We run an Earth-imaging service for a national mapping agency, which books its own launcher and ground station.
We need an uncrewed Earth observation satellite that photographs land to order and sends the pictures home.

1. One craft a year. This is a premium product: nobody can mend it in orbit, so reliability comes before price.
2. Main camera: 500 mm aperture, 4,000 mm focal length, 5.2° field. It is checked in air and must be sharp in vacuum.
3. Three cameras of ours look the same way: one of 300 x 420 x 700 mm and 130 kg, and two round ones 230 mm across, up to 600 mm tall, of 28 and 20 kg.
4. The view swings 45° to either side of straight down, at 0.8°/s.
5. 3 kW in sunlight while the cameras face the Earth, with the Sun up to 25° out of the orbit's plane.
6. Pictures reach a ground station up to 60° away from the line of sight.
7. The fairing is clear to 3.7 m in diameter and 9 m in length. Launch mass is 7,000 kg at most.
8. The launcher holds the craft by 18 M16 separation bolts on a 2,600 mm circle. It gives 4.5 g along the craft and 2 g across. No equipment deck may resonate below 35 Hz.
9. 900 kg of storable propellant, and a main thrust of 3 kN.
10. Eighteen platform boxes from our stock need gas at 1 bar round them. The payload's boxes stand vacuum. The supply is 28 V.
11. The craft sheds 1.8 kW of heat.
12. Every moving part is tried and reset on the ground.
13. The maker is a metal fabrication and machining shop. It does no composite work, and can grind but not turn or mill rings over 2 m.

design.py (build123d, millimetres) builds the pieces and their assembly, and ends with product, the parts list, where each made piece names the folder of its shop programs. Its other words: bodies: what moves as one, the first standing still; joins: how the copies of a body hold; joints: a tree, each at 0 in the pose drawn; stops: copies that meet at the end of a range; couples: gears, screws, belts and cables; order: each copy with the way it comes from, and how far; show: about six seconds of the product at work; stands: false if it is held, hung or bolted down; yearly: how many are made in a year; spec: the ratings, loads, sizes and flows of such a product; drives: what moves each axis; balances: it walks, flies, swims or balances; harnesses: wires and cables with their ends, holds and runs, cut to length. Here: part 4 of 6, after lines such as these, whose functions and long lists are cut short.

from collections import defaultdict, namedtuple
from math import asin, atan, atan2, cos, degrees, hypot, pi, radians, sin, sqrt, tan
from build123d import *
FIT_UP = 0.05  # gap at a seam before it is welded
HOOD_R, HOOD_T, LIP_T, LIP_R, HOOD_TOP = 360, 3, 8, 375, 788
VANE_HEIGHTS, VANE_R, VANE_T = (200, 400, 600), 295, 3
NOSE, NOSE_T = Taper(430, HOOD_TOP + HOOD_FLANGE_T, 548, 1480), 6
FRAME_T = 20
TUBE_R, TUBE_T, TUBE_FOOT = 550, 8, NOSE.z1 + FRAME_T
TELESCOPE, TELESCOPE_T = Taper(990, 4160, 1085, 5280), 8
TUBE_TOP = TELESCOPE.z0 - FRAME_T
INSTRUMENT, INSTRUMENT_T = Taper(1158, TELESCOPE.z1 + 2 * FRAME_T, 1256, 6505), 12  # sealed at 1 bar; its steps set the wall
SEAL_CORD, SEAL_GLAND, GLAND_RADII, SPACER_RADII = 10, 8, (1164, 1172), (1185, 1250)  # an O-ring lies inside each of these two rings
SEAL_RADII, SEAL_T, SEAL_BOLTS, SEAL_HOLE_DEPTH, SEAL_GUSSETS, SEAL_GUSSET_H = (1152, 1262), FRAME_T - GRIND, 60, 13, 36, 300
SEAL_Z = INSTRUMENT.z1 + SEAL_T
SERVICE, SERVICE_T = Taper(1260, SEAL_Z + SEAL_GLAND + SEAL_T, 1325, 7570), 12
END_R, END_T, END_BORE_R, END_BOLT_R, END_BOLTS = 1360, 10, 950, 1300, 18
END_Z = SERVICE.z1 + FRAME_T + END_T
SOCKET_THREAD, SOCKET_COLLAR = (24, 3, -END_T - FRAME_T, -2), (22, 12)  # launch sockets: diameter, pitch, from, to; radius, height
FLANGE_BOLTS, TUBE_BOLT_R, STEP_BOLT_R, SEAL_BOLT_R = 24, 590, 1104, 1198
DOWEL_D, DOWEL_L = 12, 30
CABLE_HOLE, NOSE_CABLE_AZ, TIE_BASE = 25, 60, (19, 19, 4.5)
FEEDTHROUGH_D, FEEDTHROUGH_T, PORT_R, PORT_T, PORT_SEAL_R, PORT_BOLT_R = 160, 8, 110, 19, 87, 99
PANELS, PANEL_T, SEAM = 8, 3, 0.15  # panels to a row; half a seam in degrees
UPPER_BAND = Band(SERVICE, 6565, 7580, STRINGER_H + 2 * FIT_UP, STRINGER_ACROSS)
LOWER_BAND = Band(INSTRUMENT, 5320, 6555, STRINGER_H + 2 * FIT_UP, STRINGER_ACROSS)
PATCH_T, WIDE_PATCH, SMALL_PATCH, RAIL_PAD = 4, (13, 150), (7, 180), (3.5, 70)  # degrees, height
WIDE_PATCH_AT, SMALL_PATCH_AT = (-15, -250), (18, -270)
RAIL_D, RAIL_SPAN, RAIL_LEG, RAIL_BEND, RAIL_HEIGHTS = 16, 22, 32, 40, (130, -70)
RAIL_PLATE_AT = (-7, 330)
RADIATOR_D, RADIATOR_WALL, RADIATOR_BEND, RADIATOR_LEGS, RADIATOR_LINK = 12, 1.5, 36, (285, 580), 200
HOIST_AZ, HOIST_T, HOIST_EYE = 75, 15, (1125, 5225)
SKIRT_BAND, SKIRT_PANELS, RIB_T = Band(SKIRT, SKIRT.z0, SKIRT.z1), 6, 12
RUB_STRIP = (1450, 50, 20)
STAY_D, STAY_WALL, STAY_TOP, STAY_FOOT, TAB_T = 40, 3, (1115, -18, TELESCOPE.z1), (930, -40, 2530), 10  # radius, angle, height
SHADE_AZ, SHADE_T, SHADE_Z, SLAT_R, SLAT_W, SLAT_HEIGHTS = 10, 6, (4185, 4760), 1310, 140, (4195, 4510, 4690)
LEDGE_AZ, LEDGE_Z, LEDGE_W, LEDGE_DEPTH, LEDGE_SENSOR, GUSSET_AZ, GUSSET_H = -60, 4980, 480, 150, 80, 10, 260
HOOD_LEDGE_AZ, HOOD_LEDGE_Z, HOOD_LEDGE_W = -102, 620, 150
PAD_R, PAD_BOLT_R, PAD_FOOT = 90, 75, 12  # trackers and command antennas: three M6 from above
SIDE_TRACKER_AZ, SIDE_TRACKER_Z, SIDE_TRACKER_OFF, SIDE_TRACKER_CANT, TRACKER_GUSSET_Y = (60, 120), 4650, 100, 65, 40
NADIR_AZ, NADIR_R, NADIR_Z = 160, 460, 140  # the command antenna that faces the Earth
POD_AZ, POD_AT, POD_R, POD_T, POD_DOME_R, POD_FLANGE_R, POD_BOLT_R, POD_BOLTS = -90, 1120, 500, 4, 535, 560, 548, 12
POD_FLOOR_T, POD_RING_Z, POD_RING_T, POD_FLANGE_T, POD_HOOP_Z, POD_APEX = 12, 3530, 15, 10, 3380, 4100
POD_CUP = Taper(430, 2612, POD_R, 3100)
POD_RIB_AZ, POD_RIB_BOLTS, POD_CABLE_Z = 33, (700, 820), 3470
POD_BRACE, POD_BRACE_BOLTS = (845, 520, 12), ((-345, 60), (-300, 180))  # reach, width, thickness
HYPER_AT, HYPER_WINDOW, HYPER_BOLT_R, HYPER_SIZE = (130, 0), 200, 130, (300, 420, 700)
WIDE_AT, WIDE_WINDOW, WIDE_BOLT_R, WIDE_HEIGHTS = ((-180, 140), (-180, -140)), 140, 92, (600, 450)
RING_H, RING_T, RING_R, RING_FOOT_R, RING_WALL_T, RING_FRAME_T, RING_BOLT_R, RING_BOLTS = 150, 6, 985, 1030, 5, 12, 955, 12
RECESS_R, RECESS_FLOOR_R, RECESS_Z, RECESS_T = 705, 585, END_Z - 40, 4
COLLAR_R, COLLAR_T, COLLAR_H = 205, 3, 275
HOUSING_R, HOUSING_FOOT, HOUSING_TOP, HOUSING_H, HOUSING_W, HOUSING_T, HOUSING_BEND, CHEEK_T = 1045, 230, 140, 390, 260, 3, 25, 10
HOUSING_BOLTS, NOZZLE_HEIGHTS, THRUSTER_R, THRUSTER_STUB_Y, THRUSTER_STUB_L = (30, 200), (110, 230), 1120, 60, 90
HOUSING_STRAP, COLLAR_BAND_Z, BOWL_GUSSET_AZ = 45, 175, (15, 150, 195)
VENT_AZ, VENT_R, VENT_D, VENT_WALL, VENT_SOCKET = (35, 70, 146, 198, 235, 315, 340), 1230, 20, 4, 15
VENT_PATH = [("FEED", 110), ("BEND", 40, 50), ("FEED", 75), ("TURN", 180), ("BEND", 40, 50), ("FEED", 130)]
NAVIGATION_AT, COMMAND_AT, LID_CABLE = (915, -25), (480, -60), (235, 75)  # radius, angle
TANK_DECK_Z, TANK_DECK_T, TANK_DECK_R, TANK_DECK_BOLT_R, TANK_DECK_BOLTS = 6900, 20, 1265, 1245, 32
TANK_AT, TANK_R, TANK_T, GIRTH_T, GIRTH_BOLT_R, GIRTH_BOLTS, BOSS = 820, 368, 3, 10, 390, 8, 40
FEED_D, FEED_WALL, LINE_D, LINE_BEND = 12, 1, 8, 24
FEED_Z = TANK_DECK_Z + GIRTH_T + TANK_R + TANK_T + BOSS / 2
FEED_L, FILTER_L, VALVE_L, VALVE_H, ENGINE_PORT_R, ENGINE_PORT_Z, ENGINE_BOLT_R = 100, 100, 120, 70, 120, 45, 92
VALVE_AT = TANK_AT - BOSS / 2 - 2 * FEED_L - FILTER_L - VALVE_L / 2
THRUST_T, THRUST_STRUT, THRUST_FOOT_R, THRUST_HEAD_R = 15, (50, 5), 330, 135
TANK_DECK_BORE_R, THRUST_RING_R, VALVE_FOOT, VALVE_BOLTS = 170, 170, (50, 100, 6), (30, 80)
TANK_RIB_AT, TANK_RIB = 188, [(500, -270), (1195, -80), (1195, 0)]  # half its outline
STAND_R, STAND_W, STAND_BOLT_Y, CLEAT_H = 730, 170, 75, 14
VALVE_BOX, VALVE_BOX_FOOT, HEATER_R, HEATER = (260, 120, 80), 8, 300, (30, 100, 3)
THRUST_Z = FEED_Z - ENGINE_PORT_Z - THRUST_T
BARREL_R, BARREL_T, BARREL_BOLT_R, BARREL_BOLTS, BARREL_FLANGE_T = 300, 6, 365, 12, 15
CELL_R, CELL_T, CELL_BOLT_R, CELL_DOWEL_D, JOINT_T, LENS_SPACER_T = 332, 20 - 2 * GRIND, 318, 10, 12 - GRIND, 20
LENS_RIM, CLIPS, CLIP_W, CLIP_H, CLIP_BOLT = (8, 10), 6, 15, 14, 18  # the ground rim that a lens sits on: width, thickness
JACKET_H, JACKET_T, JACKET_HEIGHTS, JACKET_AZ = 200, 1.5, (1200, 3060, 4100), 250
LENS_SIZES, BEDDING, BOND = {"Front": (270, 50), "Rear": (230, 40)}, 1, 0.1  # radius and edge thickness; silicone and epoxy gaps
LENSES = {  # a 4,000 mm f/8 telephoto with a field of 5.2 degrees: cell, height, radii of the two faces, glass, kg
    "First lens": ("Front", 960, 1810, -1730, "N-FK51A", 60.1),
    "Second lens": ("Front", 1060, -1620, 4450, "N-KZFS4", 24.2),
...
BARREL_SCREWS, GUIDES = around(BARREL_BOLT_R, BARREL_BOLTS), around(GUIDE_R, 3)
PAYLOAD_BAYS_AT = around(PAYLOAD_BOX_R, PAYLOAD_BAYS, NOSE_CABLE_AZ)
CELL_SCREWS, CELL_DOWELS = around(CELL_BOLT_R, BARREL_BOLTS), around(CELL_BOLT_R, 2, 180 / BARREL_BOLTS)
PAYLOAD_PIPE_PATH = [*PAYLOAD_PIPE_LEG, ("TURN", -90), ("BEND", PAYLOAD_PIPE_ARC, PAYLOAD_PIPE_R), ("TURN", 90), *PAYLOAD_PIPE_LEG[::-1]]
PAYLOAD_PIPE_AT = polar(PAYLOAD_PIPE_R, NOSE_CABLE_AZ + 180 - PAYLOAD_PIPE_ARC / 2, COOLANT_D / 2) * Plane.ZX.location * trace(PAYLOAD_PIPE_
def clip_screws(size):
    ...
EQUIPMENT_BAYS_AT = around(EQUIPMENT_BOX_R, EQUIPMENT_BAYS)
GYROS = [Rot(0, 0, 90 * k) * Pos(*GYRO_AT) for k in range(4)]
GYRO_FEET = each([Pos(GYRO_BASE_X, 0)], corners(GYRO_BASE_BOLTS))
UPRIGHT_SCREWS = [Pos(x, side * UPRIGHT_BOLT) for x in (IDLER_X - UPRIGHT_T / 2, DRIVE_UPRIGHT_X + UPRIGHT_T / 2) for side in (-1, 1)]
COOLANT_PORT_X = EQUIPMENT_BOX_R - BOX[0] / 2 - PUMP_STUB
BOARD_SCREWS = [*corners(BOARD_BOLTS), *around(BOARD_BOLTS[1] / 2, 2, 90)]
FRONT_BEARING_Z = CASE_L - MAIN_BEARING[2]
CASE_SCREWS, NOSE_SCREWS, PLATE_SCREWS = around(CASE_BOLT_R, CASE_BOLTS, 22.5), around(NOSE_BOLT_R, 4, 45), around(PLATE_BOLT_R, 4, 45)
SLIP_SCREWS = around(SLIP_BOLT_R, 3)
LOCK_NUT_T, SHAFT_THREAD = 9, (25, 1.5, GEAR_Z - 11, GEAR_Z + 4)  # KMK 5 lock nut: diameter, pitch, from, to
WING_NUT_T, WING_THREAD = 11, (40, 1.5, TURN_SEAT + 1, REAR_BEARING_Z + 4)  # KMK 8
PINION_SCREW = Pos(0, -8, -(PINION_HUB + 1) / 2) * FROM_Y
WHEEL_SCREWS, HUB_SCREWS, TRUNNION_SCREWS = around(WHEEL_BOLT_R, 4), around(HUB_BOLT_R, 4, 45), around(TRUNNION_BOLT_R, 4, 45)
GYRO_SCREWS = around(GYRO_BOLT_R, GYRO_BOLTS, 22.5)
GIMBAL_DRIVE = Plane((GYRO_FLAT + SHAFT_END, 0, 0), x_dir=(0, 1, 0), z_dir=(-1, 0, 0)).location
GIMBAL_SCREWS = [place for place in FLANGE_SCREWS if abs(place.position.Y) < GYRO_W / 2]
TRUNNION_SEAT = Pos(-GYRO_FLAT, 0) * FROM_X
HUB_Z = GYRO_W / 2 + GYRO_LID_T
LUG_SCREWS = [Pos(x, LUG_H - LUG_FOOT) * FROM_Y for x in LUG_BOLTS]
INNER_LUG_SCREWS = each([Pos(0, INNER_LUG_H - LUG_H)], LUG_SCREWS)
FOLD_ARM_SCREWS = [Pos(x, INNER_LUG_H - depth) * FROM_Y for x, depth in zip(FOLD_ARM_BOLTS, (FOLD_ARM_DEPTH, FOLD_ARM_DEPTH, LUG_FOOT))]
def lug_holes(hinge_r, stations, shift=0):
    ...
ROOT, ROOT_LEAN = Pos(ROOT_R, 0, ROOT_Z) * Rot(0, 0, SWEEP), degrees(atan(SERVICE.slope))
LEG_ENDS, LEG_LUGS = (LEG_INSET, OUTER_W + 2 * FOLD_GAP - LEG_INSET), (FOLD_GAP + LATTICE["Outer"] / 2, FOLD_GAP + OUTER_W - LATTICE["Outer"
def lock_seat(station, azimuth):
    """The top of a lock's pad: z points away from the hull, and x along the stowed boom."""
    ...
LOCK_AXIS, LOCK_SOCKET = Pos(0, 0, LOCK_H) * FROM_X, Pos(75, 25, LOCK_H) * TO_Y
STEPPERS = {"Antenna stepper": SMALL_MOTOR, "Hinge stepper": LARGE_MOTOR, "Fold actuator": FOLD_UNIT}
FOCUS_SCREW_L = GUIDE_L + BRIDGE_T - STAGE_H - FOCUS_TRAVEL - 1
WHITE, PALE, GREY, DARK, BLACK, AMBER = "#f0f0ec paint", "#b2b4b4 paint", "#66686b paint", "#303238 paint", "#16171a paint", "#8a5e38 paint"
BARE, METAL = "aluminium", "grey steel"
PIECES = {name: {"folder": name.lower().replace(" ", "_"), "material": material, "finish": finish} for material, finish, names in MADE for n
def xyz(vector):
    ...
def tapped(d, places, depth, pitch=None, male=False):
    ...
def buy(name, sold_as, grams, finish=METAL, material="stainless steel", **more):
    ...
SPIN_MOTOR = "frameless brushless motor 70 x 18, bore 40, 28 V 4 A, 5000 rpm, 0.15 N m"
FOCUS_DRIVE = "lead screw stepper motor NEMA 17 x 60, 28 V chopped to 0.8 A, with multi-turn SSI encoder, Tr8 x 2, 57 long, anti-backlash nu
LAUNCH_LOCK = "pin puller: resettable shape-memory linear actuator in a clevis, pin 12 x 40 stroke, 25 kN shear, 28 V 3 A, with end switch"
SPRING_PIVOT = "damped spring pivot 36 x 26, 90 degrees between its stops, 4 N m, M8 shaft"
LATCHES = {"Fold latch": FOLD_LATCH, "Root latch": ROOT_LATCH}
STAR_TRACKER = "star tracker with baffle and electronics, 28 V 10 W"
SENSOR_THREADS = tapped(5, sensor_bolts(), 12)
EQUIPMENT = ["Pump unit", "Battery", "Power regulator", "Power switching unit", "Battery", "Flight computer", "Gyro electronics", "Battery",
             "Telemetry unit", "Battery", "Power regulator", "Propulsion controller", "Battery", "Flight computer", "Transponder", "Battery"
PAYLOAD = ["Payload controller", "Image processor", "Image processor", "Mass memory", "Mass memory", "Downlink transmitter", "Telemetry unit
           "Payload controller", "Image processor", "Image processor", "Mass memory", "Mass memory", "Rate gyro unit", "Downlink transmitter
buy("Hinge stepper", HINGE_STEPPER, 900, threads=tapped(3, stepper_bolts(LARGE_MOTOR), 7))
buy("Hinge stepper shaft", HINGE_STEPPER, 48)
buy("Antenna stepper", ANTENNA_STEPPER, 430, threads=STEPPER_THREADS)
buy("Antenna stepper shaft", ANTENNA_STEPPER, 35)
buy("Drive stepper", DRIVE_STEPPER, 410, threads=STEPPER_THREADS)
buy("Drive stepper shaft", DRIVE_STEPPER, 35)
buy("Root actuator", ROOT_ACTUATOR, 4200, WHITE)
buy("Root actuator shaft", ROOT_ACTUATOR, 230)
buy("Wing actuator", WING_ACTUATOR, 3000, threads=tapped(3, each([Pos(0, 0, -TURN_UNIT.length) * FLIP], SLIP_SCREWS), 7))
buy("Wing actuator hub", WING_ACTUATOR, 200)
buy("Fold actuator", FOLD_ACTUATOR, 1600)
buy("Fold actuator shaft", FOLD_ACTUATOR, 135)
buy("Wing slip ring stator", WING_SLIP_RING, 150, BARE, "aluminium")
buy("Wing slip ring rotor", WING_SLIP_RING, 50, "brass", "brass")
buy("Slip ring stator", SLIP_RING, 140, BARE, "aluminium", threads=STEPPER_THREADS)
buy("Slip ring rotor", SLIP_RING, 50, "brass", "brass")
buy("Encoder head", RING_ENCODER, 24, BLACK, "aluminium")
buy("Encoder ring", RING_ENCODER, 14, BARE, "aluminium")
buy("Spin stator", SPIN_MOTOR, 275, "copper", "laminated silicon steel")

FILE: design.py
buy("Spin rotor", SPIN_MOTOR, 95, "nickel", "steel ring with magnets")
buy("Focus motor", FOCUS_DRIVE, 340, BLACK, threads=tapped(3, corners((NEMA_PITCH, NEMA_PITCH)), 4.5))
buy("Focus screw", FOCUS_DRIVE, 28, threads=tapped(8, [Pos(0, 0, FOCUS_SCREW_L)], FOCUS_SCREW_L - 3, 2, male=True))
buy("Focus nut", FOCUS_DRIVE, 42, "brass", "brass", threads=tapped(8, [FLIP], NUT_H, 2))
for part, share in (("inner", 0.3), ("outer", 0.7)):
    buy(f"Main bearing {part}", "angular contact ball bearing 7008, 40 x 68 x 15, vacuum grease", round(190 * share), material="bearing steel")
    buy(f"Gyro bearing {part}", "angular contact ball bearing 7205, 25 x 52 x 15, vacuum grease", round(130 * share), material="bearing steel")
    buy(f"Idler bearing {part}", "self-aligning ball bearing 1205, 25 x 52 x 15, vacuum grease", round(140 * share), material="bearing steel")
for (name, latch), grams in zip(LATCHES.items(), ((24, 16), (75, 55))):
    sold_as = f"spring latch pin M{latch.thread}, hardened pin {latch.pin}, stroke {latch.travel}, with pull knob"
    buy(name, sold_as, grams[0], threads=tapped(latch.thread, [FLIP], latch.plate, male=True))
    buy(f"{name} pin", sold_as, grams[1])
buy("Launch lock", LAUNCH_LOCK, 1100, DARK, "titanium")
buy("Launch lock pin", LAUNCH_LOCK, 70)
buy("Spring pivot", SPRING_PIVOT, 130)
buy("Spring pivot shaft", SPRING_PIVOT, 17, threads=tapped(8, [Pos(0, 0, LEG_INSET - LEG_LUGS[0] + LUG_T / 2) * FLIP], 12, male=True))
buy("Lock nut", "bearing lock nut KMK 5 with locking insert, M25 x 1.5", 35, threads=tapped(SHAFT_THREAD[0], [FLIP], LOCK_NUT_T, SHAFT_THREAD[1]))
buy("Wing lock nut", "bearing lock nut KMK 8 with locking insert, M40 x 1.5", 90, threads=tapped(WING_THREAD[0], [FLIP], WING_NUT_T, WING_THREAD[1]))
buy("Rivet nut", "knurled blind rivet nut M6 for thin sheet, flush head, 9 mm hole", 1.2, BARE, "aluminium", threads=tapped(6, [FLIP], RIVET_NUT_L))
buy("Flap nut", "all-metal lock nut M6, ISO 7042", 3, threads=tapped(6, [FLIP], 8))
buy("Key", "parallel key DIN 6885 A 6 x 6 x 14", 4)
buy("Wing key", "parallel key DIN 6885 A 8 x 7 x 25", 10)
buy("Shoulder screw", "shoulder screw 10 x 16, M8, ISO 7379", 25, threads=tapped(8, [Location()], 12, male=True))
buy("Hinge bush", "flanged composite bush 10 x 12 x 12, flange 18", 4, "bronze", "steel, bronze and PTFE")
buy("Stage bush", "long linear ball bush LM20L, 20 x 32 x 80, precision class, vacuum grease", 180, material="bearing steel")
buy("Diamond pin", "diamond locating pin 12 x 30", 22)
buy("Root bush", "flanged composite bush 25 x 28 x 21.5, flange 35", 24, "bronze", "steel, bronze and PTFE")
buy("Grommet", "strain relief grommet for an 11 mm cable, 25 mm hole, 12 mm panel", 5, "black rubber", "silicone")
buy("Drive grommet", "strain relief grommet for an 11 mm cable, 16 mm hole, 8 mm panel", 3, "black rubber", "silicone")
buy("Tie base", "bonded cable tie mount 19 x 19", 0.9, "#c8b89a plastic", "PEEK")
buy("Tie saddle", "bonded cable tie mount 19 x 19 for a 60 mm tube", 1.1, "#c8b89a plastic", "PEEK")
for name, (size, _, first, second, glass, kg) in LENSES.items():
    stop = ", blackened outside its 500 mm aperture" * (name == "First lens")
    buy(name, f"lens {2 * LENS_SIZES[size][0]}, {glass}, ground to radii {first} and {second}, coated{stop}", round(1000 * kg), "clear", "glass")
for size, grams in (("Front", 50), ("Rear", 43)):
    buy(f"{size} bedding", "two-part silicone RTV 566, poured", grams, "red rubber", "silicone")
buy("Detector", "focal plane unit, three TDI CCD lines on a liquid cold plate, 12-fibre output, 28 V 60 W", 16000, "brass", "aluminium", threads=tapped(6, corners(DETECTOR_BOLTS), 12))
buy("Hyperspectral camera", "hyperspectral camera, 96 bands, 30 km swath, 28 V 80 W", 130000, BLACK, "aluminium", threads=tapped(8, around(HYPER_BOLT_R, 3, turn=FLIP), 16))
buy("Fine wide camera", "wide-field camera, 12 m, 97 km swath, 28 V 40 W", 28000, BLACK, "aluminium", threads=tapped(8, around(WIDE_BOLT_R, 3, turn=FLIP), 16))
buy("Coarse wide camera", "wide-field camera, 60 m, 440 km swath, 28 V 40 W", 20000, BLACK, "aluminium", threads=tapped(8, around(WIDE_BOLT_R, 3, turn=FLIP), 16))
for name in sorted(set(EQUIPMENT + PAYLOAD)):
    buy(name, f"{name.lower()}, flight box 300 x 200 x 420, 28 V", 28000, BLACK, "aluminium")
buy("Battery", "nickel-hydrogen battery 28 V 90 Ah, with fuse and thermistors", 65000, BARE, "aluminium")
buy("Pump unit", "coolant pump unit, two pumps, accumulator, radiator bypass valve, and gas cooler with fans, 28 V 90 W", 22000, BARE, "aluminium")
buy("Feedthrough", "hermetic connector plate 220, five M23 and one SMA each side, with nitrogen fill and relief valve", 1500, BARE, "aluminium")
buy("Payload feedthrough", "hermetic connector plate 220, two M23, one SMA and two hose unions each side", 1300, BARE, "aluminium")
buy("Wall union", "weld-in bulkhead elbow, 12 mm tube to 8 mm hose", 80, BARE, "aluminium")
buy("Hose nipple", "weld-on nipple, 16 mm tube to 8 mm hose", 9, BARE, "aluminium")
buy("Valve box", "valve and heater switching box, fourteen current-limited outlets, 28 V", 2600, BLACK, "aluminium")
buy("Amplifier", "X-band power amplifier 8 W, 30 dB, 28 V 30 W", 260, DARK, "aluminium")
buy("Umbilical panel", "four umbilical sockets: ground data, test, arming plug and separation loop", 900, DARK, "aluminium", threads=tapped(5, UMBILICAL_SCREWS, 12))
buy("Deck heater", "foil heater 30 x 100, 28 V 20 W, with thermostat and thermal cut-out", 15, AMBER, "polyimide")
buy("Barrel heater", "wrap-round foil heater 1885 x 200, 28 V 25 W, with 20 C thermostat and thermal cut-out", 600, AMBER, "polyimide", flexible=True)
buy("Engine", "bipropellant engine 3 kN with series valves, their driver and titanium inlets, 28 V", 26000, material="titanium", threads=tapped(10, around(ENGINE_BOLT_R, 4, turn=FLIP), THRUST_T))
buy("Thruster block", "block of four bipropellant thrusters 60 N with series valves and their driver, 28 V", 7000, material="titanium", threads=SENSOR_THREADS)
buy("Gas bottle", "helium bottle 16 l, 340 bar, with fill port, 28 V start valve and regulator to 18 bar", 14500, material="titanium")
buy("Fill valve", "bulkhead fill and drain valve M16 with cap", 90, material="titanium", threads=tapped(16, [Location()], END_T, male=True))
buy("Relief valve", "relief valve 24 bar behind a burst disc", 170, material="titanium")
buy("Filter", "propellant filter 15 um, 12 mm ends", 280, material="titanium")
buy("Latch valve", "latch valve 28 V with driver, two pressure sensors and three outlets", 1100, material="titanium")
buy("Star tracker", STAR_TRACKER, 5000, DARK, "aluminium")
buy("Tracker electronics", STAR_TRACKER, 2200, WHITE, "aluminium")
buy("Sun sensor", "Sun sensor, 28 V 1 W", 900, WHITE, "aluminium", threads=SENSOR_THREADS)
buy("Horizon sensor", "infrared horizon sensor, 28 V 6 W", 1800, GREY, "aluminium", threads=SENSOR_THREADS)
buy("Navigation antenna", "satellite navigation antenna 350 with receiver, 28 V 5 W", 3500, WHITE, "aluminium", threads=SENSOR_THREADS)
buy("Command antenna", "S-band command antenna 170 with front end, fed through its SMA socket", 1400, DARK, "aluminium")
buy("Dish feed", "X-band splash plate feed with SMA socket", 160, GREY, "aluminium")
buy("Inner cells", "solar cell sheet 26 x 12, silicon on a polyimide blanket, with expansion loops and blocking diodes, 100 V 6.5 A", 5000, "#372fa6 paint", "silicon")
buy("Outer cells", "solar cell sheet 20 x 6, silicon on a polyimide blanket, with expansion loops and blocking diodes, 100 V 2.5 A", 1900, "#372fa6 paint", "silicon")
buy("Pump-down tube", "copper pinch-off tube 5 x 1", 3, "copper", "copper")
O_RINGS = {"Lid O-ring": (LID_SEAL_R, CORD), "Hub O-ring": (HUB_SEAL_R, CORD), "Port O-ring": (PORT_SEAL_R, CORD),
           "Inner hull O-ring": (GLAND_RADII[0] - SEAL_CORD // 2, SEAL_CORD), "Outer hull O-ring": (SPACER_RADII[0] - SEAL_CORD // 2, SEAL_CORD)}
for name, (radius, cord) in O_RINGS.items():
    PIECES[name] = {"bought": f"ORING {2 * radius - cord}x{cord}", "material": "rubber FKM"}
PIECES["Dowel"] = {"bought": f"ISO2338 {DOWEL_D}x{DOWEL_L}"}
PIECES["Cell dowel"] = {"bought": f"ISO2338 {CELL_DOWEL_D}x{DOWEL_L}"}
PIECES["Launch socket"]["threads"] = tapped(SOCKET_THREAD[0], [Pos(0, 0, SOCKET_THREAD[2]) * FLIP], FRAME_T + 3, male=True)
PIECES["End frame"]["threads"] = tapped(SOCKET_THREAD[0], each(LAUNCH_SOCKETS, [FLIP]), FRAME_T)


# ======== Assembly: where each copy stands, what holds it, and the order of work

PLACES, BODIES = defaultdict(list), defaultdict(list, hull=[])
ORDER, JOINS, JOINTS, COUPLES, DRIVES, STOPS, BOXES = [], [], [], [], [], [], []
UNLATCHED, LEGS_UP, LOCKED, FRAMES = {}, {}, {}, defaultdict(dict)
HANDS, CAMERAS = ("right", "left"), ("Hyperspectral camera", "Fine wide camera", "Coarse wide camera")
X, Y, Z = Vector(1, 0, 0), Vector(0, 1, 0), Vector(0, 0, 1)
HERE = Location()
STANDARDS = {"Screw": "ISO4762", "Sunk screw": "ISO10642", "Set screw": "ISO4026"}


class Bench:
    """A frame to work in, the body that the copies belong to, and the list of steps that they go on."""

    def __init__(self, frame, body, steps):
        self.frame, self.body, self.steps = frame, body, steps

    def at(self, place=HERE, body=None):
        return Bench(self.frame * place, body or self.body, self.steps)

    def aside(self, place=HERE, body=None):
        return Bench(self.frame * place, body or self.body, [])

    def spot(self, *p):
        return (self.frame * Pos(*p)).position

    def point(self, *p):
        return xyz(self.spot(*p))

    def way(self, v):
        return xyz((self.frame * Pos(Vector(v).normalized())).position - self.frame.position)

    def copy(self, name, place=HERE):
        PLACES[name].append(self.frame * place)
        BODIES[self.body].append(f"{name}-{len(PLACES[name])}")
        return BODIES[self.body][-1]

    def step(self, copies, way, travel):
        self.steps.append({"put": list(copies), "from": self.way(way), "travel": travel})
        return copies

    def put(self, name, place=HERE, way=Z, travel=100, **joins):
        """One copy, or one at each of a list of places; weld=, glue= or press= name what it is joined to."""
        copies = self.step([self.copy(name, p) for p in (place if isinstance(place, list) else [place])], way, travel)
        for how, others in joins.items():
            JOINS.extend([copy, other, how] for copy in copies for other in ([others] if isinstance(others, str) else others))
        return copies if isinstance(place, list) else copies[0]

    def screws(self, d, length, places, z=0, kind="Screw"):
        """Each goes in along its own axis; z is the thickness that lies between the place and the head."""
        name, batches = f"{kind} M{d}x{length}", defaultdict(list)
        PIECES[name] = {"bought": f"{STANDARDS[kind]} M{d}x{length}", "finish": "stainless steel"}
        for place in places:
            batches[tuple(self.at(place).way(Z))].append(self.copy(name, place * Pos(0, 0, z)))
        self.steps.extend({"put": copies, "from": list(way), "travel": length + 5} for way, copies in batches.items())

    def fit(self, group, label, way=Z, travel=300):
        """Brings in what was built aside."""
        label = f"{label} {sum(step.get('group', '').rpartition(' ')[0] == label for step in ORDER) + 1}"
        ORDER.append({"group": label, "steps": group.steps})
        self.step(["@" + label], way, travel)

    def by_way_of(self, *moves):
        """The last step takes several straight moves, counted from its place outward."""
        self.steps[-1] = {"put": self.steps[-1]["put"], "path": [xyz(self.spot(*move) - self.spot(0, 0, 0)) for move in moves]}

    def in_place(self, how):
        self.steps[-1] = {"put": self.steps[-1]["put"], "in_place": how}

    def hinge(self, name, axis, swing=None, **more):
        """A joint at this frame's origin; the body that it moves has the joint's name."""
        JOINTS.append({"name": name, "type": "hinge", "on": self.body, "moves": name, "at": self.point(0, 0, 0), "axis": self.way(axis), **({"range": swing} if swing else {}), **more})

    def unit(self, fixed, moving, joint, way, travel, inside=HERE):
        """A bought unit whose moving part is the body of a joint."""
        return self.step([self.copy(fixed), self.at(body=joint).copy(moving, inside)], way, travel)


def drive(joint, by, rated, peak, speed):
    DRIVES.append({"joint": joint, "by": list(by), "rated": rated, "peak": peak, "speed": speed, "brake": False})


def level(z):
    return Pos(0, 0, z)


def along_x(x, side=1):
    """A flat piece stood across x, with its own y up."""
    return Plane((x, 0, 0), x_dir=(0, side, 0), z_dir=(side, 0, 0)).location


def fit_bearing(bench, name, place, turning, way, **joins):
    inner, outer = bench.step([bench.at(body=turning).copy(f"{name} inner", place), bench.copy(f"{name} outer", place)], way, 60)
    JOINS.extend([outer, other, how] for how, other in joins.items())
    return inner


def fit_dowels(bench, r, face, frame, depth=FRAME_T - 2):
    for name, place in zip(("Dowel", "Diamond pin"), around(r, 2, z=-depth)):
        bench.at(face).put(name, place, press=frame)


def fit_pad_sensor(bench, name, screw=20):
    bench.step([bench.copy(n) for n in name.split(", ")], Z, 120)
    bench.screws(6, screw, pad_bolts(PAD_FOOT))


def fit_feedthrough(bench, name):
    bench.put("Port O-ring", level(PORT_T - GLAND_H / 2))
    bench.put(name, level(PORT_T))
    bench.screws(6, 20, PORT_SCREWS, PORT_T + FEEDTHROUGH_T)


def fit_latch(bench, name, joint):
    """Locks a hinge open, so that its motor can be switched off. Returns the move that frees it again, on the ground."""
    latch, slide = LATCHES[name], f"{joint} latch"
    unit = bench.unit(name, f"{name} pin", slide, -Z, latch.plate + latch.travel + 5)
    bench.hinge(slide, -Z, [0, latch.travel], type="slide", holds_by=unit)
    UNLATCHED[slide] = latch.travel
    return {slide: latch.travel}


def fit_sensor(bench, name, place, plate):
    bench = bench.at(place)
    bench.step([bench.copy(n) for n in name.split(", ")], Z, 120)
    bench.screws(5, 20 if plate > 8 else 12, sensor_bolts(), plate)
    return BODIES[bench.body][-4]


def fit_stepper(fixed, moving, seat, plate=LUG_T, name="Hinge stepper", speed=5, shaft_turn=0, sideways=0):
    """A geared stepper behind a plate; its shaft belongs to the moving body, whose joint it drives."""
    motor = STEPPERS[name]
    unit = fixed.at(seat).step([fixed.copy(name, seat), moving.copy(f"{name} shaft", seat * Rot(0, 0, shaft_turn))], -Z, 40)
    if sideways:
        fixed.at(seat).by_way_of(Z * -40, X * sideways)
    fixed.at(seat).screws(3, 16 if plate == LUG_T else 25, stepper_bolts(motor), plate, "Sunk screw")
    drive(moving.body, unit, motor.rated, motor.peak, speed)


def fit_fold_actuator(fixed, moving, seat):
    unit = fixed.at(seat).step([fixed.copy("Fold actuator", seat), moving.copy("Fold actuator shaft", seat)], -Z, 40)
    fixed.at(seat * FLIP).screws(FOLD_UNIT.bolt, 50, actuator_bolts(FOLD_UNIT), FOLD_UNIT.gear_l)
    fixed.at(seat).by_way_of(Z * -(FOLD_UNIT.length + 20), Y * -400)
    drive(moving.body, unit, FOLD_UNIT.rated, FOLD_UNIT.peak, FOLD_UNIT.speed)


def fit_lugs(bench, names, stations, side, screw=25):
    """Lugs under a plate; the first is at the driven station."""
    for k, x in enumerate(stations):
        name = names[k > 0]
        copy = bench.put(name, along_x(x, side), -Z, 30)
        if name == "Fold arm":
            bench.at(along_x(x, side)).screws(6, screw + FOLD_ARM_DEPTH - LUG_FOOT, FOLD_ARM_SCREWS[:-1])
        bench.at(along_x(x, side)).screws(6, screw, {"Fold arm": FOLD_ARM_SCREWS[-1:], "Inner lug": INNER_LUG_SCREWS}.get(name, LUG_SCREWS))
        if name in ("Bush lug", "Inner lug"):
            bench.put("Hinge bush", Pos(x - LUG_T / 2, 0) * FROM_X, -X, 20, press=copy)


def pin_hinge(bench, stations, flat=flat_at(LARGE_MOTOR)):
    """Locks the driven lug on its shaft and returns the places for the pins of the idle ones."""
    bench.screws(5, 16, [Pos(stations[0] + LUG_PITCH, 0) * FLIP], flat + 16, "Set screw")
    return [Pos(x + LUG_T / 2, 0) * TO_X for x in stations[1:]]


def fit_flap(bench, joint, name, hinge_r, stations, opened):
    """The telescope cover or the engine lid. The frame lies on the rim that it shuts, with z into the tube."""
    fixed = bench.at(Pos(hinge_r, 0, LUG_H) * Rot(0, 0, 90))
    moving = fixed.aside(Rot(180 - opened, 0, 0), joint)
    fixed.hinge(joint, -X, [-opened, FLAP_SWING - opened])
    fit_lugs(fixed, ("Motor lug", "Pin lug"), stations, 1, 20)
    fit_stepper(fixed, moving, along_x(stations[0] - LUG_T / 2))
    plate = moving.at(FLIP * Rot(0, 0, -90) * Pos(-hinge_r, 0, -LUG_H))
    copy = plate.put(name)
    if name == "Engine lid":
        plate.put("Lid boss", level(-FLAP_T) * FLIP, -Z, weld=copy)
    fit_lugs(moving, ("Drive lug", "Bush lug"), [x + LUG_PITCH for x in stations], -1)
    plate.put("Flap nut", each(lug_holes(hinge_r, stations, LUG_PITCH), [level(-FLAP_T) * FLIP]), -Z, 15)
    fixed.fit(moving, joint, X, 30)
    fixed.put("Shoulder screw", pin_hinge(Bench(moving.frame, joint, fixed.steps), stations), X, 30)


def fit_tray(bench):
    bench.put("Board tray")
    bench.put("Drive board", level(BOARD_Z))
    bench.screws(3, 8, BOARD_SCREWS, BOARD_Z + BOARD[2])
    bench.put("Tray lid", level(TRAY[2]))
    bench.screws(5, 30, corners(TRAY_BOLTS), TRAY[2] + TRAY_LID_T)


def fit_box(bench, name, way=Z, **joins):
    BOXES.append(bench.put(name, way=way, **joins))
    bench.screws(8, 25, corners(BOX_BOLTS), BOX_FOOT[1])


def fit_main_bearings(bench, name, joint):
    """A drive's case with its pair of bearings. Returns their inner rings."""
    bench.hinge(joint, Z)
    case = bench.put(name)
    return [fit_bearing(bench, "Main bearing", level(z), joint, way, press=case) for z, way in ((FRONT_BEARING_Z, Z), (REAR_BEARING_Z, -Z))]


def fit_keyed_shaft(out, name, races, key, seat):
    keyed = out.aside()
    shaft = keyed.put(name, press=races)
    keyed.put(key, seat * TO_X, X, 20, press=shaft)
    out.fit(keyed, "drive shaft", Z, 120)
    return shaft


def build_wing_drive(bench, joint):
    """The drive that turns a wing, without its cover."""
    out, seat, rear = bench.at(body=joint), bench.at(level(TURN_SEAT)), TURN_SEAT - TURN_UNIT.length
    races = fit_main_bearings(bench, "Wing case", joint)
    bench.put("Labyrinth ring", level(CASE_L))
    bench.screws(6, 16, NOSE_SCREWS, CASE_L + LABYRINTH_T)
    shaft = fit_keyed_shaft(out, "Wing shaft", races, "Wing key", Pos(WING_KEY_SEAT, 0, WING_KEY_Z))
    out.put("Wing lock nut", level(REAR_BEARING_Z - WING_NUT_T), -Z, 170)
    drive(joint, seat.unit("Wing actuator", "Wing actuator hub", joint, -Z, 160), TURN_UNIT.rated, TURN_UNIT.peak, TURN_UNIT.speed)
    seat.at(FLIP).screws(TURN_UNIT.bolt, 60, actuator_bolts(TURN_UNIT), TURN_UNIT.gear_l)
    _, rotor = bench.at(level(rear - SLIP_FLANGE_T + SLIP_RING_L)).unit("Wing slip ring stator", "Wing slip ring rotor", joint, -Z, 150)
    bench.at(level(rear) * FLIP).screws(3, 8, SLIP_SCREWS, SLIP_FLANGE_T)
    JOINS.append([rotor, shaft, "glue"])


def build_gimbal_drive(bench, joint):
    """The drive that swings a gyro, on its upright and without its cover."""
    out, pinion = bench.at(body=joint), joint + " pinion"
    races = fit_main_bearings(bench, "Drive case", joint)
    bench.at(Pos(MOTOR_AT, 0, GEAR_Z)).hinge(pinion, Z)
    bench.put("Drive upright", level(CASE_L - UPRIGHT_PILOT) * Rot(0, 0, 180))
    bench.screws(6, 30, NOSE_SCREWS, CASE_L - UPRIGHT_PILOT + UPRIGHT_T)
    shaft = fit_keyed_shaft(out, "Drive shaft", races, "Key", Pos(KEY_SEAT, 0, KEY_Z))
    gear = out.put("Drive gear", level(GEAR_Z), -Z, 170)
    out.put("Lock nut", level(GEAR_Z - LOCK_NUT_T), -Z, 150)
    out.put("Encoder ring", level(PLATE_SEAT + 2), -Z, 130, glue=shaft)

    pack = bench.aside(level(PLATE_SEAT))
    plate, motor, centre = pack.put("Motor plate"), Pos(MOTOR_AT, 0, -MOTOR_PLATE_T), level(-MOTOR_PLATE_T)
    stepper = pack.step([pack.copy("Drive stepper", motor), pack.at(body=pinion).copy("Drive stepper shaft", motor)], -Z, 50)
    _, rotor = pack.step([pack.copy("Slip ring stator", centre), pack.at(body=joint).copy("Slip ring rotor", centre)], -Z, 50)
    pack.screws(3, 10, each([motor, centre], stepper_bolts()), MOTOR_PLATE_T, "Sunk screw")
    small = pack.at(Pos(MOTOR_AT, 0, GEAR_Z - PLATE_SEAT), pinion)
    teeth = small.put("Pinion")
    small.screws(3, 4, [PINION_SCREW], flat_at(SMALL_MOTOR) + 4 - 8, "Set screw")
    pack.put("Encoder head", glue=plate)
    bench.fit(pack, "motor pack", -Z, 160)
    bench.at(level(PLATE_SEAT) * FLIP).screws(3, 10, PLATE_SCREWS, MOTOR_PLATE_T)
    JOINS.append([rotor, shaft, "glue"])
    COUPLES.append({"follows": pinion, "drive": joint, "ratio": -GEAR_TEETH / PINION_TEETH, "between": [teeth, gear]})
    drive(joint, stepper, 23, 34, 15)


def close_drive(bench):
    bench.at(FLIP).screws(4, 18, CASE_SCREWS, DRIVE_COVER_T)


def build_gyro(deck, place, number):
    gimbal, spin = f"gimbal {number}", f"wheel {number}"
    gyro = deck.aside(place * level(GYRO_BASE_T + UPRIGHT_H))
    unit = gyro.at(GIMBAL_DRIVE)
    build_gimbal_drive(unit, gimbal)
    unit.put("Drive cover", way=-Z)
    close_drive(unit)

    case = gyro.aside(body=gimbal)
    case.hinge(spin, Z)
    case.put("Gyro case")
    wheel = case.aside(body=spin)
    wheel.put("Flywheel")
    spindle = wheel.put("Spindle", travel=160)
    wheel.screws(8, 30, WHEEL_SCREWS, WEB_T / 2 + FLANGE_T)
    rotor = wheel.put("Spin rotor", FLIP * level(SPIN_MOTOR_Z), -Z, glue=spindle)
    for side in (FLIP, HERE):
        end = case.at(side)
        end.put("Lid O-ring", level((GYRO_W - GLAND_H) / 2))
        end.put("Gyro lid", level(GYRO_W / 2))
        end.screws(6, 20, GYRO_SCREWS, HUB_Z)
        end.put("Hub O-ring", level(HUB_Z + SHIM_T - GLAND_H / 2))
        end.put("Hub shim", level(HUB_Z))
        cartridge = end.aside()
        hub = cartridge.put("Gyro hub")
        JOINS.append([fit_bearing(cartridge, "Gyro bearing", level(SPIN_BEARING_Z), spin, -Z, press=hub), spindle, "press"])
        if side is FLIP:
            drive(spin, [cartridge.put("Spin stator", level(SPIN_MOTOR_Z), -Z, glue=hub), rotor], 0.15, 0.18, 30000)
        else:
            cartridge.put("Pump-down tube", Pos(HUB_CABLE_AT, 0, HUB_Z + HUB_H), glue=hub)
        end.fit(cartridge, "gyro hub", Z, 80)
        end.screws(5, 14, HUB_SCREWS, HUB_Z + HUB_FLANGE_T)
        if side is FLIP:
            case.fit(wheel, "flywheel", Z, 200)
    trunnion = case.put("Trunnion", TRUNNION_SEAT, -X)
    case.at(TRUNNION_SEAT).screws(8, 25, TRUNNION_SCREWS, FLANGE_T)
    gyro.fit(case, "gyro case", -X, 50)
    unit.at(level(SHAFT_END) * FLIP, gimbal).screws(8, 25, GIMBAL_SCREWS, FLANGE_T)

    idler = gyro.aside(along_x(IDLER_X - UPRIGHT_T))
    plate = idler.put("Idler upright")
    JOINS.append([fit_bearing(idler, "Idler bearing", level(UPRIGHT_T - SPIN_BEARING[2]), gimbal, Z, press=plate), trunnion, "press"])
    gyro.fit(idler, "idler", -X, 50)
    gyro.put("Gyro base", level(-UPRIGHT_H - GYRO_BASE_T), -Z)
    gyro.at(level(-UPRIGHT_H) * FLIP).screws(10, 35, UPRIGHT_SCREWS, GYRO_BASE_T)
    deck.fit(gyro, "gyro", Z, 600)
    deck.at(place).screws(10, 35, GYRO_FEET, GYRO_BASE_T)

def build_telescope_hull(hull):
    nose = hull.put("Nose cone", level(NOSE.z0 + NOSE_T))
    frame = hull.put("Nose frame", level(NOSE.z1), weld=nose)
    tube = hull.put("Telescope tube", level(TUBE_FOOT), weld=frame)
    flange = hull.put("Tube flange", level(TUBE_TOP), weld=tube)
    for turn in SKIRT_TURNS:
        hull.at(turn).put("Skirt rib", FROM_Y, X, weld=tube)
    for side in (-1, 1):
        hull.at(polar(0, POD_AZ + side * POD_RIB_AZ, POD_RING_Z)).put("Pod rib", FROM_Y, X, weld=tube)
    foot = hull.at(polar(0, STAY_FOOT[1], STAY_FOOT[2] - TAB_T)).put("Stay bracket", way=X, weld=tube)
    hull.at(polar(0, POD_AZ, POD_CUP.z0 - POD_FLOOR_T - POD_BRACE[2])).put("Pod brace", way=X, weld=tube)
    fit_dowels(hull, TUBE_BOLT_R, level(TELESCOPE.z0), flange)

    hood = hull.aside()
    wall = hood.put("Lens hood", level(LIP_T))
    for z in VANE_HEIGHTS:
        hood.put("Hood vane", level(z), travel=HOOD_TOP, weld=wall)
    hood.put("Hood lip", way=-Z, weld=wall)
    hood.put("Hood flange", level(HOOD_TOP), weld=wall)
    hood.at(polar(0, COVER_AZ, 2 * LUG_H)).put("Cover shelf", way=X, weld=wall)
    hood.at(polar(0, HOOD_LEDGE_AZ, HOOD_LEDGE_Z)).put("Hood ledge", way=X, weld=wall)
    hood.at(polar(0, NADIR_AZ, NADIR_Z)).put("Antenna ledge", way=X, weld=wall)
    for a in ANTENNA_AZ:
        hood.at(polar(ANTENNA_R, a, ANTENNA_Z)).put("Antenna arm", FROM_Y, X, weld=wall)
    hull.fit(hood, "hood", -Z)
    hull.screws(8, 16, HOOD_SCREWS, NOSE.z0 + NOSE_T)
    build_pod(hull.at(polar(POD_AT, POD_AZ)))
    for k, turn in enumerate(SKIRT_TURNS):
        fit_panel(hull.at(turn), "Skirt panel", SKIRT_BAND, strip=k in (1, 5))

    cone = hull.aside()
    shell = cone.put("Telescope shell", level(TELESCOPE.z0 + TELESCOPE_T))
    head = cone.put("Telescope frame", level(TELESCOPE.z1), weld=shell)
    gussets = [cone.at(Rot(0, 0, LEDGE_AZ + side * GUSSET_AZ)).put("Ledge gusset", FROM_Y, X, weld=shell) for side in (-1, 1)]
    cone.at(polar(0, LEDGE_AZ, LEDGE_Z)).put("Shell ledge", way=X, weld=gussets)
    for turn in around(0, 4, HOIST_AZ):
        cone.at(turn).put("Hoist lug", FROM_Y, X, weld=[shell, head])
    for azimuth, station in LOCKS:
        cone.at(lock_seat(station, azimuth)).put("Lock pad", weld=shell)
    for a in SIDE_TRACKER_AZ:
        mount = cone.at(Rot(0, 0, a))
        mount.at(SIDE_TRACKER).put("Sensor pad", weld=mount.put("Tracker gusset", [Pos(0, side * TRACKER_GUSSET_Y) * FROM_Y for side in (-1, 1)], X, weld=shell))
    shade = cone.aside(Rot(0, 0, POD_AZ))
    slats = shade.put("Shade slat", [level(z) for z in SLAT_HEIGHTS])
    for side in (-1, 1):
        shade.put("Shade cheek", Rot(0, 0, side * SHADE_AZ) * FROM_Y, Y * side, weld=[*slats, shell])
    cone.at(Rot(0, 0, POD_AZ)).fit(shade, "shade", X)
    hull.fit(cone, "telescope shell")
    hull.put("Stay", span(*STAY_ENDS)[0], STAY_ENDS[1].position - Z * STAY_TOP[2], 200, weld=[foot, head])


def build_pod(mount):
    pod = mount.aside()
    cup = pod.put("Pod cup", level(POD_CUP.z0 + POD_T))
    pod.put("Pod floor", level(POD_CUP.z0 - POD_FLOOR_T), -Z, weld=cup)
    band = pod.put("Pod band", level(POD_CUP.z1), weld=cup)
    pod.put("Pod hoop", level(POD_HOOP_Z), travel=200, weld=band)
    pod.put("Pod ring", level(POD_RING_Z), weld=band)
    for name, (at, _, bolt_r) in zip(CAMERAS, CAMERA_SEATS):
        seat = pod.at(Pos(*at, POD_CUP.z0))
        seat.put(name, travel=1000)
        seat.screws(8, 25, around(bolt_r, 3, turn=FLIP), POD_FLOOR_T)
    mount.fit(pod, "pod", X, 600)
    mount.screws(10, 35, POD_EARS, POD_RING_Z + POD_RING_T)
    mount.at(level(POD_CUP.z0 - POD_FLOOR_T) * FLIP).screws(10, 25, POD_BRACE_SCREWS, POD_BRACE[2])
    lid = mount.aside()
    lid.put("Pod dome", level(POD_APEX) * FLIP, weld=lid.put("Pod flange", level(POD_RING_Z + POD_RING_T)))
    mount.fit(lid, "pod dome", X, 300)
    for place in POD_SCREWS:
        mount.screws(6, 20, [place], POD_APEX - POD_DOME_H)


def build_lens(optics, name, way):
    size, z, *_ = LENSES[name]
    mounted = optics.aside(level(z))
    cell = mounted.put(f"{size} cell")
    mounted.put("Cell dowel", each([level(-DOWEL_L / 2)], CELL_DOWELS), press=cell)
    lens = mounted.put(name, way=-Z)
    mounted.put(f"{size} bedding", level(-CELL_T / 2), glue=[cell, lens])
    mounted.in_place("poured")
    face = mounted.at(FLIP * level(CELL_T / 2))
    face.put("Lens clip", each(clip_screws(size), [FROM_Y]), glue=lens)
    face.screws(6, 25, clip_screws(size), CLIP_H)
    optics.fit(mounted, "lens", way, 150)


def build_barrel(optics, name):
    (foot, length), section = SPANS[name], optics.aside()
    tube = section.put(name, level(foot + JOINT_T))
    if foot < SEAT_Z < foot + length:
        section.put("Barrel flange", level(SEAT_Z), weld=tube)
    section.put("Plain flange", level(foot + JOINT_T) * Rot(0, 0, 360 / BARREL_BOLTS) * FLIP, -Z, weld=tube)
    section.put("Tapped flange", level(foot + length - JOINT_T), weld=tube)
    for z in (z for z in JACKET_HEIGHTS if foot < z < foot + length):
        section.put("Barrel heater", level(z), glue=tube)
        section.in_place("wound")
    optics.fit(section, "barrel", Z, 100)


def build_focal_plane(optics):
    head = optics.aside(level(HEAD_Z))
    head.put("Cell dowel", each([level(-DOWEL_L / 2)], CELL_DOWELS), press=head.put("Barrel head"))
    head = head.at(polar(0, HEAD_AZ, CELL_T / 2))
    posts = head.put("Guide post", GUIDES)
    under = head.at(FLIP * level(CELL_T))
    under.put("Post washer", GUIDES)
    under.screws(8, 20, GUIDES, POST_WASHER_T)
    stage = head.aside(level(STAGE_H), "focus")
    bushes = stage.put("Stage bush", each([level(-BALL_BUSH_DROP)], GUIDES), glue=stage.put("Focus stage"))
    stage.put("Detector", way=-Z)
    stage.screws(6, 25, corners(DETECTOR_BOLTS), STAGE_T)
    nut = stage.put("Focus nut", level(STAGE_T))
    stage.screws(3, 10, around(NUT_BOLT_R, 4), STAGE_T + 3.5)
    head.fit(stage, "focus stage")
    bridge, motor = head.aside(), level(GUIDE_L + BRIDGE_T) * FLIP
    plate = bridge.put("Focus bridge", level(GUIDE_L))
    unit = bridge.at(motor).unit("Focus motor", "Focus screw", "focus screw", -Z, 70)
    bridge.at(motor).screws(3, 12, corners((NEMA_PITCH, NEMA_PITCH)), BRIDGE_T)
    head.fit(bridge, "focus motor", Z, 60)
    head.screws(8, 20, GUIDES, GUIDE_L + BRIDGE_T)
    head.at(motor).hinge("focus screw", -Z)
    head.at(level(STAGE_H)).hinge("focus", Z, [-FOCUS_TRAVEL, FOCUS_TRAVEL], type="slide")
    COUPLES.append({"follows": "focus screw", "drive": "focus", "ratio": -180, "between": [unit[1], nut], "unit": True})
    STOPS.extend({"joint": "focus", "at": at, "between": [bushes[0], stop]} for at, stop in ((-FOCUS_TRAVEL, posts[0]), (FOCUS_TRAVEL, plate)))
    drive("focus", unit, 300, 400, 1)
    optics.fit(head, "focal plane")
    optics.screws(8, 30, CELL_SCREWS, HEAD_Z + CELL_T / 2)


def build_telescope(hull):
    truss = hull.aside()
    seat = truss.put("Seat ring", level(SEAT_Z - FRAME_T))
    struts = truss.put("Bipod strut", each(around(0, 3, NOSE_CABLE_AZ), [span(*ends)[0] for ends in BIPOD_ENDS]), weld=seat)
    plate = truss.put("Payload deck", level(PAYLOAD_DECK_Z - FRAME_T), weld=struts)
    coil = truss.at(level(PAYLOAD_DECK_Z))
    coil.put("Hose nipple", each([PAYLOAD_PIPE_AT], [FLIP, trace(PAYLOAD_PIPE_PATH)[1]]), weld=coil.put("Payload pipe", PAYLOAD_PIPE_AT, weld=plate))
    hull.fit(truss, "lens truss", Z, 2000)
    hull.screws(10, 45, flange_bolts(TUBE_BOLT_R, PAYLOAD_DECK_Z))
    gussets = hull.put("Deck gusset", around(0, PAYLOAD_BAYS, NOSE_CABLE_AZ + 180 / PAYLOAD_BAYS, turn=FROM_Y), travel=1200, weld=[plate, "Telescope shell-1"])
    hull.put("Gusset ring", level(GUSSET_RING_Z), travel=600, weld=[*gussets, "Telescope shell-1"])

    optics, lenses, spans = hull.aside(), list(LENSES), list(SPANS)
    build_barrel(optics, spans[2])
    for k in (2, 1, 0):  # the front group is stacked on its dowels, and screwed to the long spacer from both sides
        build_lens(optics, lenses[k], -Z)
        if k:
            optics.put(spans[k - 1], level(SPANS[spans[k - 1]][0]), -Z, 150)
    optics.at(level(CELL_HEIGHTS[0]) * FLIP).screws(8, 35, CELL_SCREWS, CELL_T / 2)
    for place in CELL_SCREWS:
        optics.screws(8, 130, [place], SPANS[spans[2]][0] + JOINT_T)
    for k in (3, 4, 5):
        build_lens(optics, lenses[k], Z)
        build_barrel(optics, spans[k])
        for place in CELL_SCREWS:
            optics.screws(8, 40, [place], SPANS[spans[k]][0] + JOINT_T)
    build_focal_plane(optics)
    hull.fit(optics, "telescope", Z, 4500)
    hull.screws(10, 35, BARREL_SCREWS, SEAT_Z + BARREL_FLANGE_T)

    deck = hull.at(level(PAYLOAD_DECK_Z))
    fit_tray(deck.at(PAYLOAD_BAYS_AT[0]))
    for name, bay in zip(PAYLOAD, PAYLOAD_BAYS_AT[1:]):
        fit_box(deck.at(bay), name)
    for radius, a, z in ((TELESCOPE.r(LEDGE_Z + TAB_T), LEDGE_AZ, LEDGE_Z), (HOOD_R, HOOD_LEDGE_AZ, HOOD_LEDGE_Z)):
        fit_sensor(hull, "Horizon sensor", polar(radius + LEDGE_SENSOR, a, z) * FLIP, TAB_T)
    fit_pad_sensor(hull.at(polar(NADIR_R, NADIR_AZ, NADIR_Z) * FLIP), "Command antenna")
    for a in SIDE_TRACKER_AZ:  # 54 degrees apart and 65 from those on the end face, so that Sun or Moon never blinds all
        fit_pad_sensor(hull.at(Rot(0, 0, a) * SIDE_TRACKER), "Tracker electronics, Star tracker")
    for k, (azimuth, station) in enumerate(LOCKS, 1):
        lock, joint = hull.at(lock_seat(station, azimuth)), f"lock {k}"
        drive(joint, lock.unit("Launch lock", "Launch lock pin", joint, Z, 100, LOCK_AXIS), 2000, 2500, 400)
        lock.screws(8, 25, corners(LOCK_BOLTS), LOCK_BASE_T)
        lock.at(LOCK_AXIS).hinge(joint, Z, [0, LOCK_TRAVEL], type="slide")
        LOCKED[joint] = LOCK_TRAVEL


def weld_stringers(bench, name, band, turns, shell):
    for turn in turns:
        bench.at(turn).put(name, [band.spot(angle, 0, -FIT_UP) * FROM_X for angle, _ in band.fixings[::2]], X, 50, weld=shell)


def fit_panel(bench, name, band, strip=False):
    if band is LOWER_BAND:
        piped = bench.aside()
        panel = piped.put(name)
        piped.put("Radiator pipe", RADIATOR_RUN[0], -X, weld=panel)
        bench.fit(piped, "radiator", X, 100)
    else:
        panel = bench.put(name, way=X)
    if strip:
        bench.put("Rub strip", band.spot(0, 0, PANEL_T), X)
    bench.screws(6, 35 if strip else 16, [band.spot(*fixing) for fixing in band.fixings], PANEL_T + strip * RUB_STRIP[2])
    return panel


def weld_ribs(bench, name, at, deck):
    first = bench.put(f"{name} rib", around(at, 2, turn=along_x(0)), -Z, 300, weld=deck)
    bench.put(f"{name} cross rib", around(at, 2, 90, turn=along_x(0)), -Z, 300, weld=[deck, *first])


def build_instrument_compartment(hull):
    vessel = hull.aside()
    shell = vessel.put("Instrument hull", level(INSTRUMENT_FLOOR))
    foot = vessel.put("Step frame", level(INSTRUMENT.z0 - FRAME_T), -Z, 400, weld=shell)
    vessel.put("Step frame", level(INSTRUMENT.z0 + INSTRUMENT_T), Z, 1300, weld=shell)
    rim = vessel.put("Seal frame", level(INSTRUMENT.z1), weld=shell)
    for turn in around(0, SEAL_GUSSETS, 180 / SEAL_BOLTS):
        vessel.at(turn).put("Seal gusset", FROM_Y, -X, weld=[shell, rim])
    vessel.put("Port ring", level(INSTRUMENT_FLOOR), weld=shell)
    for place, (riser, _) in zip(UNIONS, RISER_RUNS):
        vessel.put("Radiator riser", riser, -Z, 30, weld=vessel.at(place).put("Wall union", weld=shell))
    weld_stringers(vessel, "Lower stringer", LOWER_BAND, LOWER_TURNS, shell)
    fit_dowels(vessel, STEP_BOLT_R, level(INSTRUMENT.z0 - FRAME_T) * FLIP, foot)
    fit_dowels(vessel, SEAL_BOLT_R, level(SEAL_Z), rim, DOWEL_D + 1)
    hull.fit(vessel, "instrument hull", Z, 500)
    for place in flange_bolts(STEP_BOLT_R, TELESCOPE.z1, FLIP):
        hull.screws(10, 35, [place])
    fit_feedthrough(hull.at(polar(0, -72, INSTRUMENT_FLOOR)), "Payload feedthrough")

    deck = hull.aside(level(EQUIPMENT_DECK_Z))
    plate = deck.put("Equipment deck", level(-FRAME_T))
    weld_ribs(deck.at(level(-FRAME_T)), "Equipment", EQUIPMENT_RIB_AT, plate)
    pipe = deck.put("Coolant pipe", Plane((COOLANT_PORT_X, COOLANT_PORT_Y, COOLANT_D / 2), x_dir=Y, z_dir=-X).location, weld=plate)
    fit_box(deck.at(EQUIPMENT_BAYS_AT[0]), EQUIPMENT[0], X, weld=pipe)
    fit_tray(deck)
    for k, place in enumerate(GYROS):
        build_gyro(deck, place, k + 1)
    for name, bay in zip(EQUIPMENT[1:], EQUIPMENT_BAYS_AT[1:]):
        fit_box(deck.at(bay), name)
    hull.fit(deck, "equipment deck", Z, 1300)
    hull.screws(10, 35, flange_bolts(STEP_BOLT_R, EQUIPMENT_DECK_Z))

    hull.put("Flange spacer", level(SEAL_Z))
    hull.put("Gland ring", level(SEAL_Z), glue=rim)  # tacked down, so that it stays put while the shell is lowered
    for name in ("Inner hull O-ring", "Outer hull O-ring"):
        hull.put(name, level(SEAL_Z + SEAL_GLAND / 2))


def build_propulsion(hull):
    bay = hull.aside()
    deck = bay.put("Tank deck", level(TANK_DECK_Z - TANK_DECK_T))
    weld_ribs(bay.at(level(TANK_DECK_Z - TANK_DECK_T)), "Tank", TANK_RIB_AT, deck)
    stands = around(STAND_R, 4, z=FEED_Z - LINE_D / 2, turn=along_x(0))
    bay.put("Pipe stand", stands, weld=deck)
    struts = bay.put("Thrust strut", each(around(0, 4), [span(*THRUST_ENDS)[0]]), weld=deck)
    bay.put("Thrust ring", level(THRUST_Z), weld=struts)
    engine = bay.put("Engine", level(THRUST_Z + THRUST_T))
    bay.screws(10, 30, around(ENGINE_BOLT_R, 4, z=THRUST_Z, turn=FLIP))
    for place in WING_TRAYS:
        fit_tray(bay.at(level(TANK_DECK_Z) * place))
    bay.put("Valve box", level(TANK_DECK_Z) * VALVE_BOX_AT)
    bay.at(VALVE_BOX_AT).screws(5, 20, corners(TRAY_BOLTS), TANK_DECK_Z + VALVE_BOX_FOOT)
    for place in around(HEATER_R, 4, 45, TANK_DECK_Z):
        bay.at(place).put("Deck heater", glue=deck)
        bay.at(place).by_way_of(Z * 30, X * 400)
    for k, (centre, bottle_at) in enumerate(zip(TANKS, BOTTLES)):
        gas_port = Rot(0, 0, 90 * k) * GAS_PORT
        tank = bay.aside()
        girth = tank.put("Girth ring", centre * level(TANK_DECK_Z))
        tank.put("Tank diaphragm", centre * level(TANK_DECK_Z - DIAPHRAGM_R), -Z, weld=girth)
        for name, port, side in (("Outlet boss", centre * level(FEED_Z) * Rot(0, 0, 180), HERE), ("Gas boss", gas_port, FLIP)):
            pole = tank.at(port * side)
            boss = pole.put(name, weld=pole.put("Tank dome", level(-BOSS / 2 - TANK_T) * FLIP, weld=girth))
        pole.put("Relief valve", level(BOSS / 2), weld=boss)
        bay.fit(tank, "tank")
        bay.at(centre).by_way_of(Z * 200, X * 58, Z * 500)  # round the valve's arm
        bay.at(centre).screws(8, 25, GIRTH_SCREWS, TANK_DECK_Z + GIRTH_T)
        bottle = bay.put("Gas bottle", bottle_at * level(TANK_DECK_Z), travel=400)
        bay.at(bottle_at).screws(8, 25, BOTTLE_SCREWS, TANK_DECK_Z + GIRTH_T)
        bay.put("Gas pipe", gas_port * Plane((BOSS / 2, 0, 0), x_dir=Z, z_dir=X).location, -Z, weld=[boss, bottle])
        bay.put("Gas fill pipe", Rot(0, 0, 90 * k) * FILL_RUNS[1][0], -Z, 700, weld=boss, glue=deck)
        bay.put("Fill pipe", Rot(0, 0, 90 * k) * FILL_RUNS[0][0], weld=f"Outlet boss-{k + 1}")
    for k in range(len(TANKS)):
        line = bay.at(polar(0, 45 + 90 * k, FEED_Z))  # orbital welds, from the engine outward
        last = line.put("Engine pipe", Pos(ENGINE_PORT_R, 0) * TO_X, X, 40, weld=engine)
        valve = line.put("Latch valve", Pos(VALVE_AT, 0), weld=last)
        line.at(Pos(VALVE_AT, 0, -ENGINE_PORT_Z)).screws(6, 20, VALVE_SCREWS, VALVE_FOOT[2])
        last = line.put("Feed pipe", Pos(VALVE_AT + VALVE_L / 2, 0) * TO_X, weld=valve)
        last = line.put("Filter", Pos(TANK_AT - BOSS / 2 - FEED_L - FILTER_L / 2, 0) * TO_X, weld=last)
        line.put("Feed pipe", Pos(TANK_AT - BOSS / 2, 0) * FROM_X, weld=[last, f"Outlet boss-{k + 1}"])
        for name, hand in (("Left thruster pipe", 1), ("Right thruster pipe", -1)):
            line.put(name, Plane((VALVE_AT, hand * VALVE_L / 2, 0), x_dir=X, z_dir=Y * hand).location, weld=valve)
    bay.put("Pipe cleat", stands)
    bay.screws(5, 25, each(stands, CLEAT_SCREWS), CLEAT_H)
    hull.fit(bay, "propulsion deck", Z, 1300)
    hull.screws(10, 35, TANK_DECK_SCREWS, TANK_DECK_Z)


def build_service_module(hull):
    drum = hull.aside()
    shell = drum.put("Service shell", level(SERVICE_FLOOR))
    drum.put("Port ring", level(SERVICE_FLOOR), weld=shell)
    drum.put("Lid frame", level(SERVICE.z0) * FLIP, -Z, 400, weld=shell)
    drum.put("Tank ledge", level(TANK_DECK_Z - TANK_DECK_T - FRAME_T), travel=800, weld=shell)
    drum.put("End frame", level(SERVICE.z1), weld=shell)
    weld_stringers(drum, "Upper stringer", UPPER_BAND, UPPER_TURNS, shell)
    for turn in around(0, 2):
        drum.at(turn * ROOT * Rot(0, ROOT_LEAN, 0)).put("Root saddle", [level(side * ROOT_BOLTS[0] / 2) for side in (-1, 1)], X, weld=shell)
    hull.fit(drum, "service shell", Z, 400)
    hull.screws(10, 50, SEAL_SCREWS, SERVICE.z0 + SERVICE_T)
    fit_feedthrough(hull.at(level(SERVICE_FLOOR)), "Feedthrough")
    build_propulsion(hull)
    for place in ROOT_CABLES:
        hull.at(place).put("Grommet", travel=30)

    upper = ["Right root radiator", *["Upper radiator"] * 3, "Left root radiator", *["Upper radiator"] * 2, "Window radiator"]
    panels = [fit_panel(hull.at(turn), name, UPPER_BAND) for turn, name in zip(UPPER_TURNS, upper)]
    for name, (a, height) in (("Wide patch", WIDE_PATCH_AT), ("Small patch", SMALL_PATCH_AT)):
        hull.at(UPPER_TURNS[6] * UPPER_BAND.plane.location * polar(0, a, height)).put(name, way=X, glue=panels[6])
    panels = [fit_panel(hull.at(turn), name, LOWER_BAND) for turn, name in zip(LOWER_TURNS, ["Lower radiator"] * 7 + ["Slotted radiator"])]
    for k, turn in enumerate(LOWER_TURNS[:-1], 1):
        hull.at(turn * polar(LINK_R, 180 / PANELS, LINK_Z)).put("Radiator link", Pos(0, -RADIATOR_LINK / 2) * TO_Y, -Z, 60, weld=[f"Radiator pipe-{k}", f"Radiator pipe-{k + 1}"])
    JOINS.extend([[f"Radiator pipe-{PANELS}", "Radiator riser-1", "weld"], ["Radiator pipe-1", "Radiator riser-2", "weld"]])
    side = hull.at(LOWER_TURNS[5])
    side.put("Rail pad", LOWER_BAND.plane.location * polar(0, *RAIL_PLATE_AT), X, weld=panels[5])
    for z in RAIL_HEIGHTS:
        pads = side.put("Rail pad", [LOWER_BAND.plane.location * polar(0, end * RAIL_SPAN / 2, z) for end in (-1, 1)], X, weld=panels[5])
        side.put("Handrail", LOWER_BAND.spot(-RAIL_SPAN / 2, z, PANEL_T + PATCH_T) * Rot(0, 0, 90), X, weld=pads)


def build_end_face(hull):
    face = hull.aside(level(END_Z))
    plate = face.put("End plate", level(-END_T))
    wall = face.put("Ring wall", level(RING_FRAME_T), weld=face.put("Ring foot", weld=plate))
    face.put("Ring frame", level(RING_H - RING_T - RING_FRAME_T), weld=wall)
    for a in VENT_AZ:
        vent = face.at(polar(VENT_R, a, -END_T) * Rot(0, 0, 180))
        vent.put("Vent cap", trace(VENT_PATH)[1] * level(-VENT_SOCKET), weld=vent.put("Vent pipe", weld=plate))
    for k, (block_at, housing_at) in enumerate(zip(around(THRUSTER_R, 4), HOUSINGS)):
        block = fit_sensor(face, "Thruster block", block_at, END_T)
        JOINS.extend([block, pipe, "weld"] for pipe in (f"Right thruster pipe-{k + 1}", f"Left thruster pipe-{(k - 1) % 4 + 1}"))
        housing = face.aside(housing_at * FROM_Y)
        hood = housing.put("Thruster hood")
        housing.at(Plane(HOUSING_LINE[0], x_dir=HOUSING_SLOPE, z_dir=Z.cross(HOUSING_SLOPE)).location).put("Hood strap", level(HOUSING_T), weld=hood)
        for side in (-1, 1):
            housing.put("Thruster cheek", level(side * (HOUSING_W + CHEEK_T) / 2), Z * side, weld=hood)
        face.fit(housing, "thruster housing", Z, 400)
        face.at(housing_at * FLIP).screws(5, 20, HOUSING_SCREWS, END_T)
    for place in SUN_SENSORS:
        fit_sensor(face, "Sun sensor", place, END_T)
    for k, turn in enumerate(around(0, 4), 1):
        for place, pipe in zip(FILL_VALVES, ("Fill pipe", "Gas fill pipe")):
            face.put("Fill valve", turn * place, weld=f"{pipe}-{k}")
    face.put("Umbilical panel", UMBILICAL * level(-END_T), -Z)
    face.at(UMBILICAL).screws(5, 20, UMBILICAL_SCREWS)
    hull.fit(face, "end plate", Z, 400)
    hull.screws(10, 25, END_SCREWS, END_Z)
    hull.at(level(END_Z)).put("Launch socket", LAUNCH_SOCKETS, travel=40)

    shield = hull.aside(level(RECESS_Z))
    bowl = shield.put("Recess bowl")
    shield.put("Slotted ring", level(RECESS_H), weld=bowl)
    collar_copy = shield.put("Engine collar", weld=bowl)
    shield.put("Collar band", level(COLLAR_BAND_Z), travel=150, weld=collar_copy)
    shield.put("Bowl gusset", [Rot(0, 0, a) * FROM_Y for a in BOWL_GUSSET_AZ], travel=200, weld=bowl)
    shield.put("Sensor pad", each([level(-RECESS_T)], PADS), -Z, weld=bowl)
    rim = shield.at(polar(0, LID_AZ, COLLAR_H) * FLIP)
    rim.put("Lid shelf", level(2 * LUG_H), X, weld=collar_copy)
    fit_flap(rim, "engine lid", "Engine lid", LID_HINGE_R, LID_STATIONS, 0)
    fit_sensor(shield, "Navigation antenna", polar(*NAVIGATION_AT, RECESS_H + RING_T), RING_T)
    hull.fit(shield, "heat shield", Z, 500)
    hull.screws(5, 16, RING_SCREWS, END_Z + RING_H)
    for place, name in zip(PADS, ["Tracker electronics, Star tracker"] * len(TRACKERS) + ["Command antenna"]):
        fit_pad_sensor(hull.at(level(RECESS_Z) * place), name, 25)
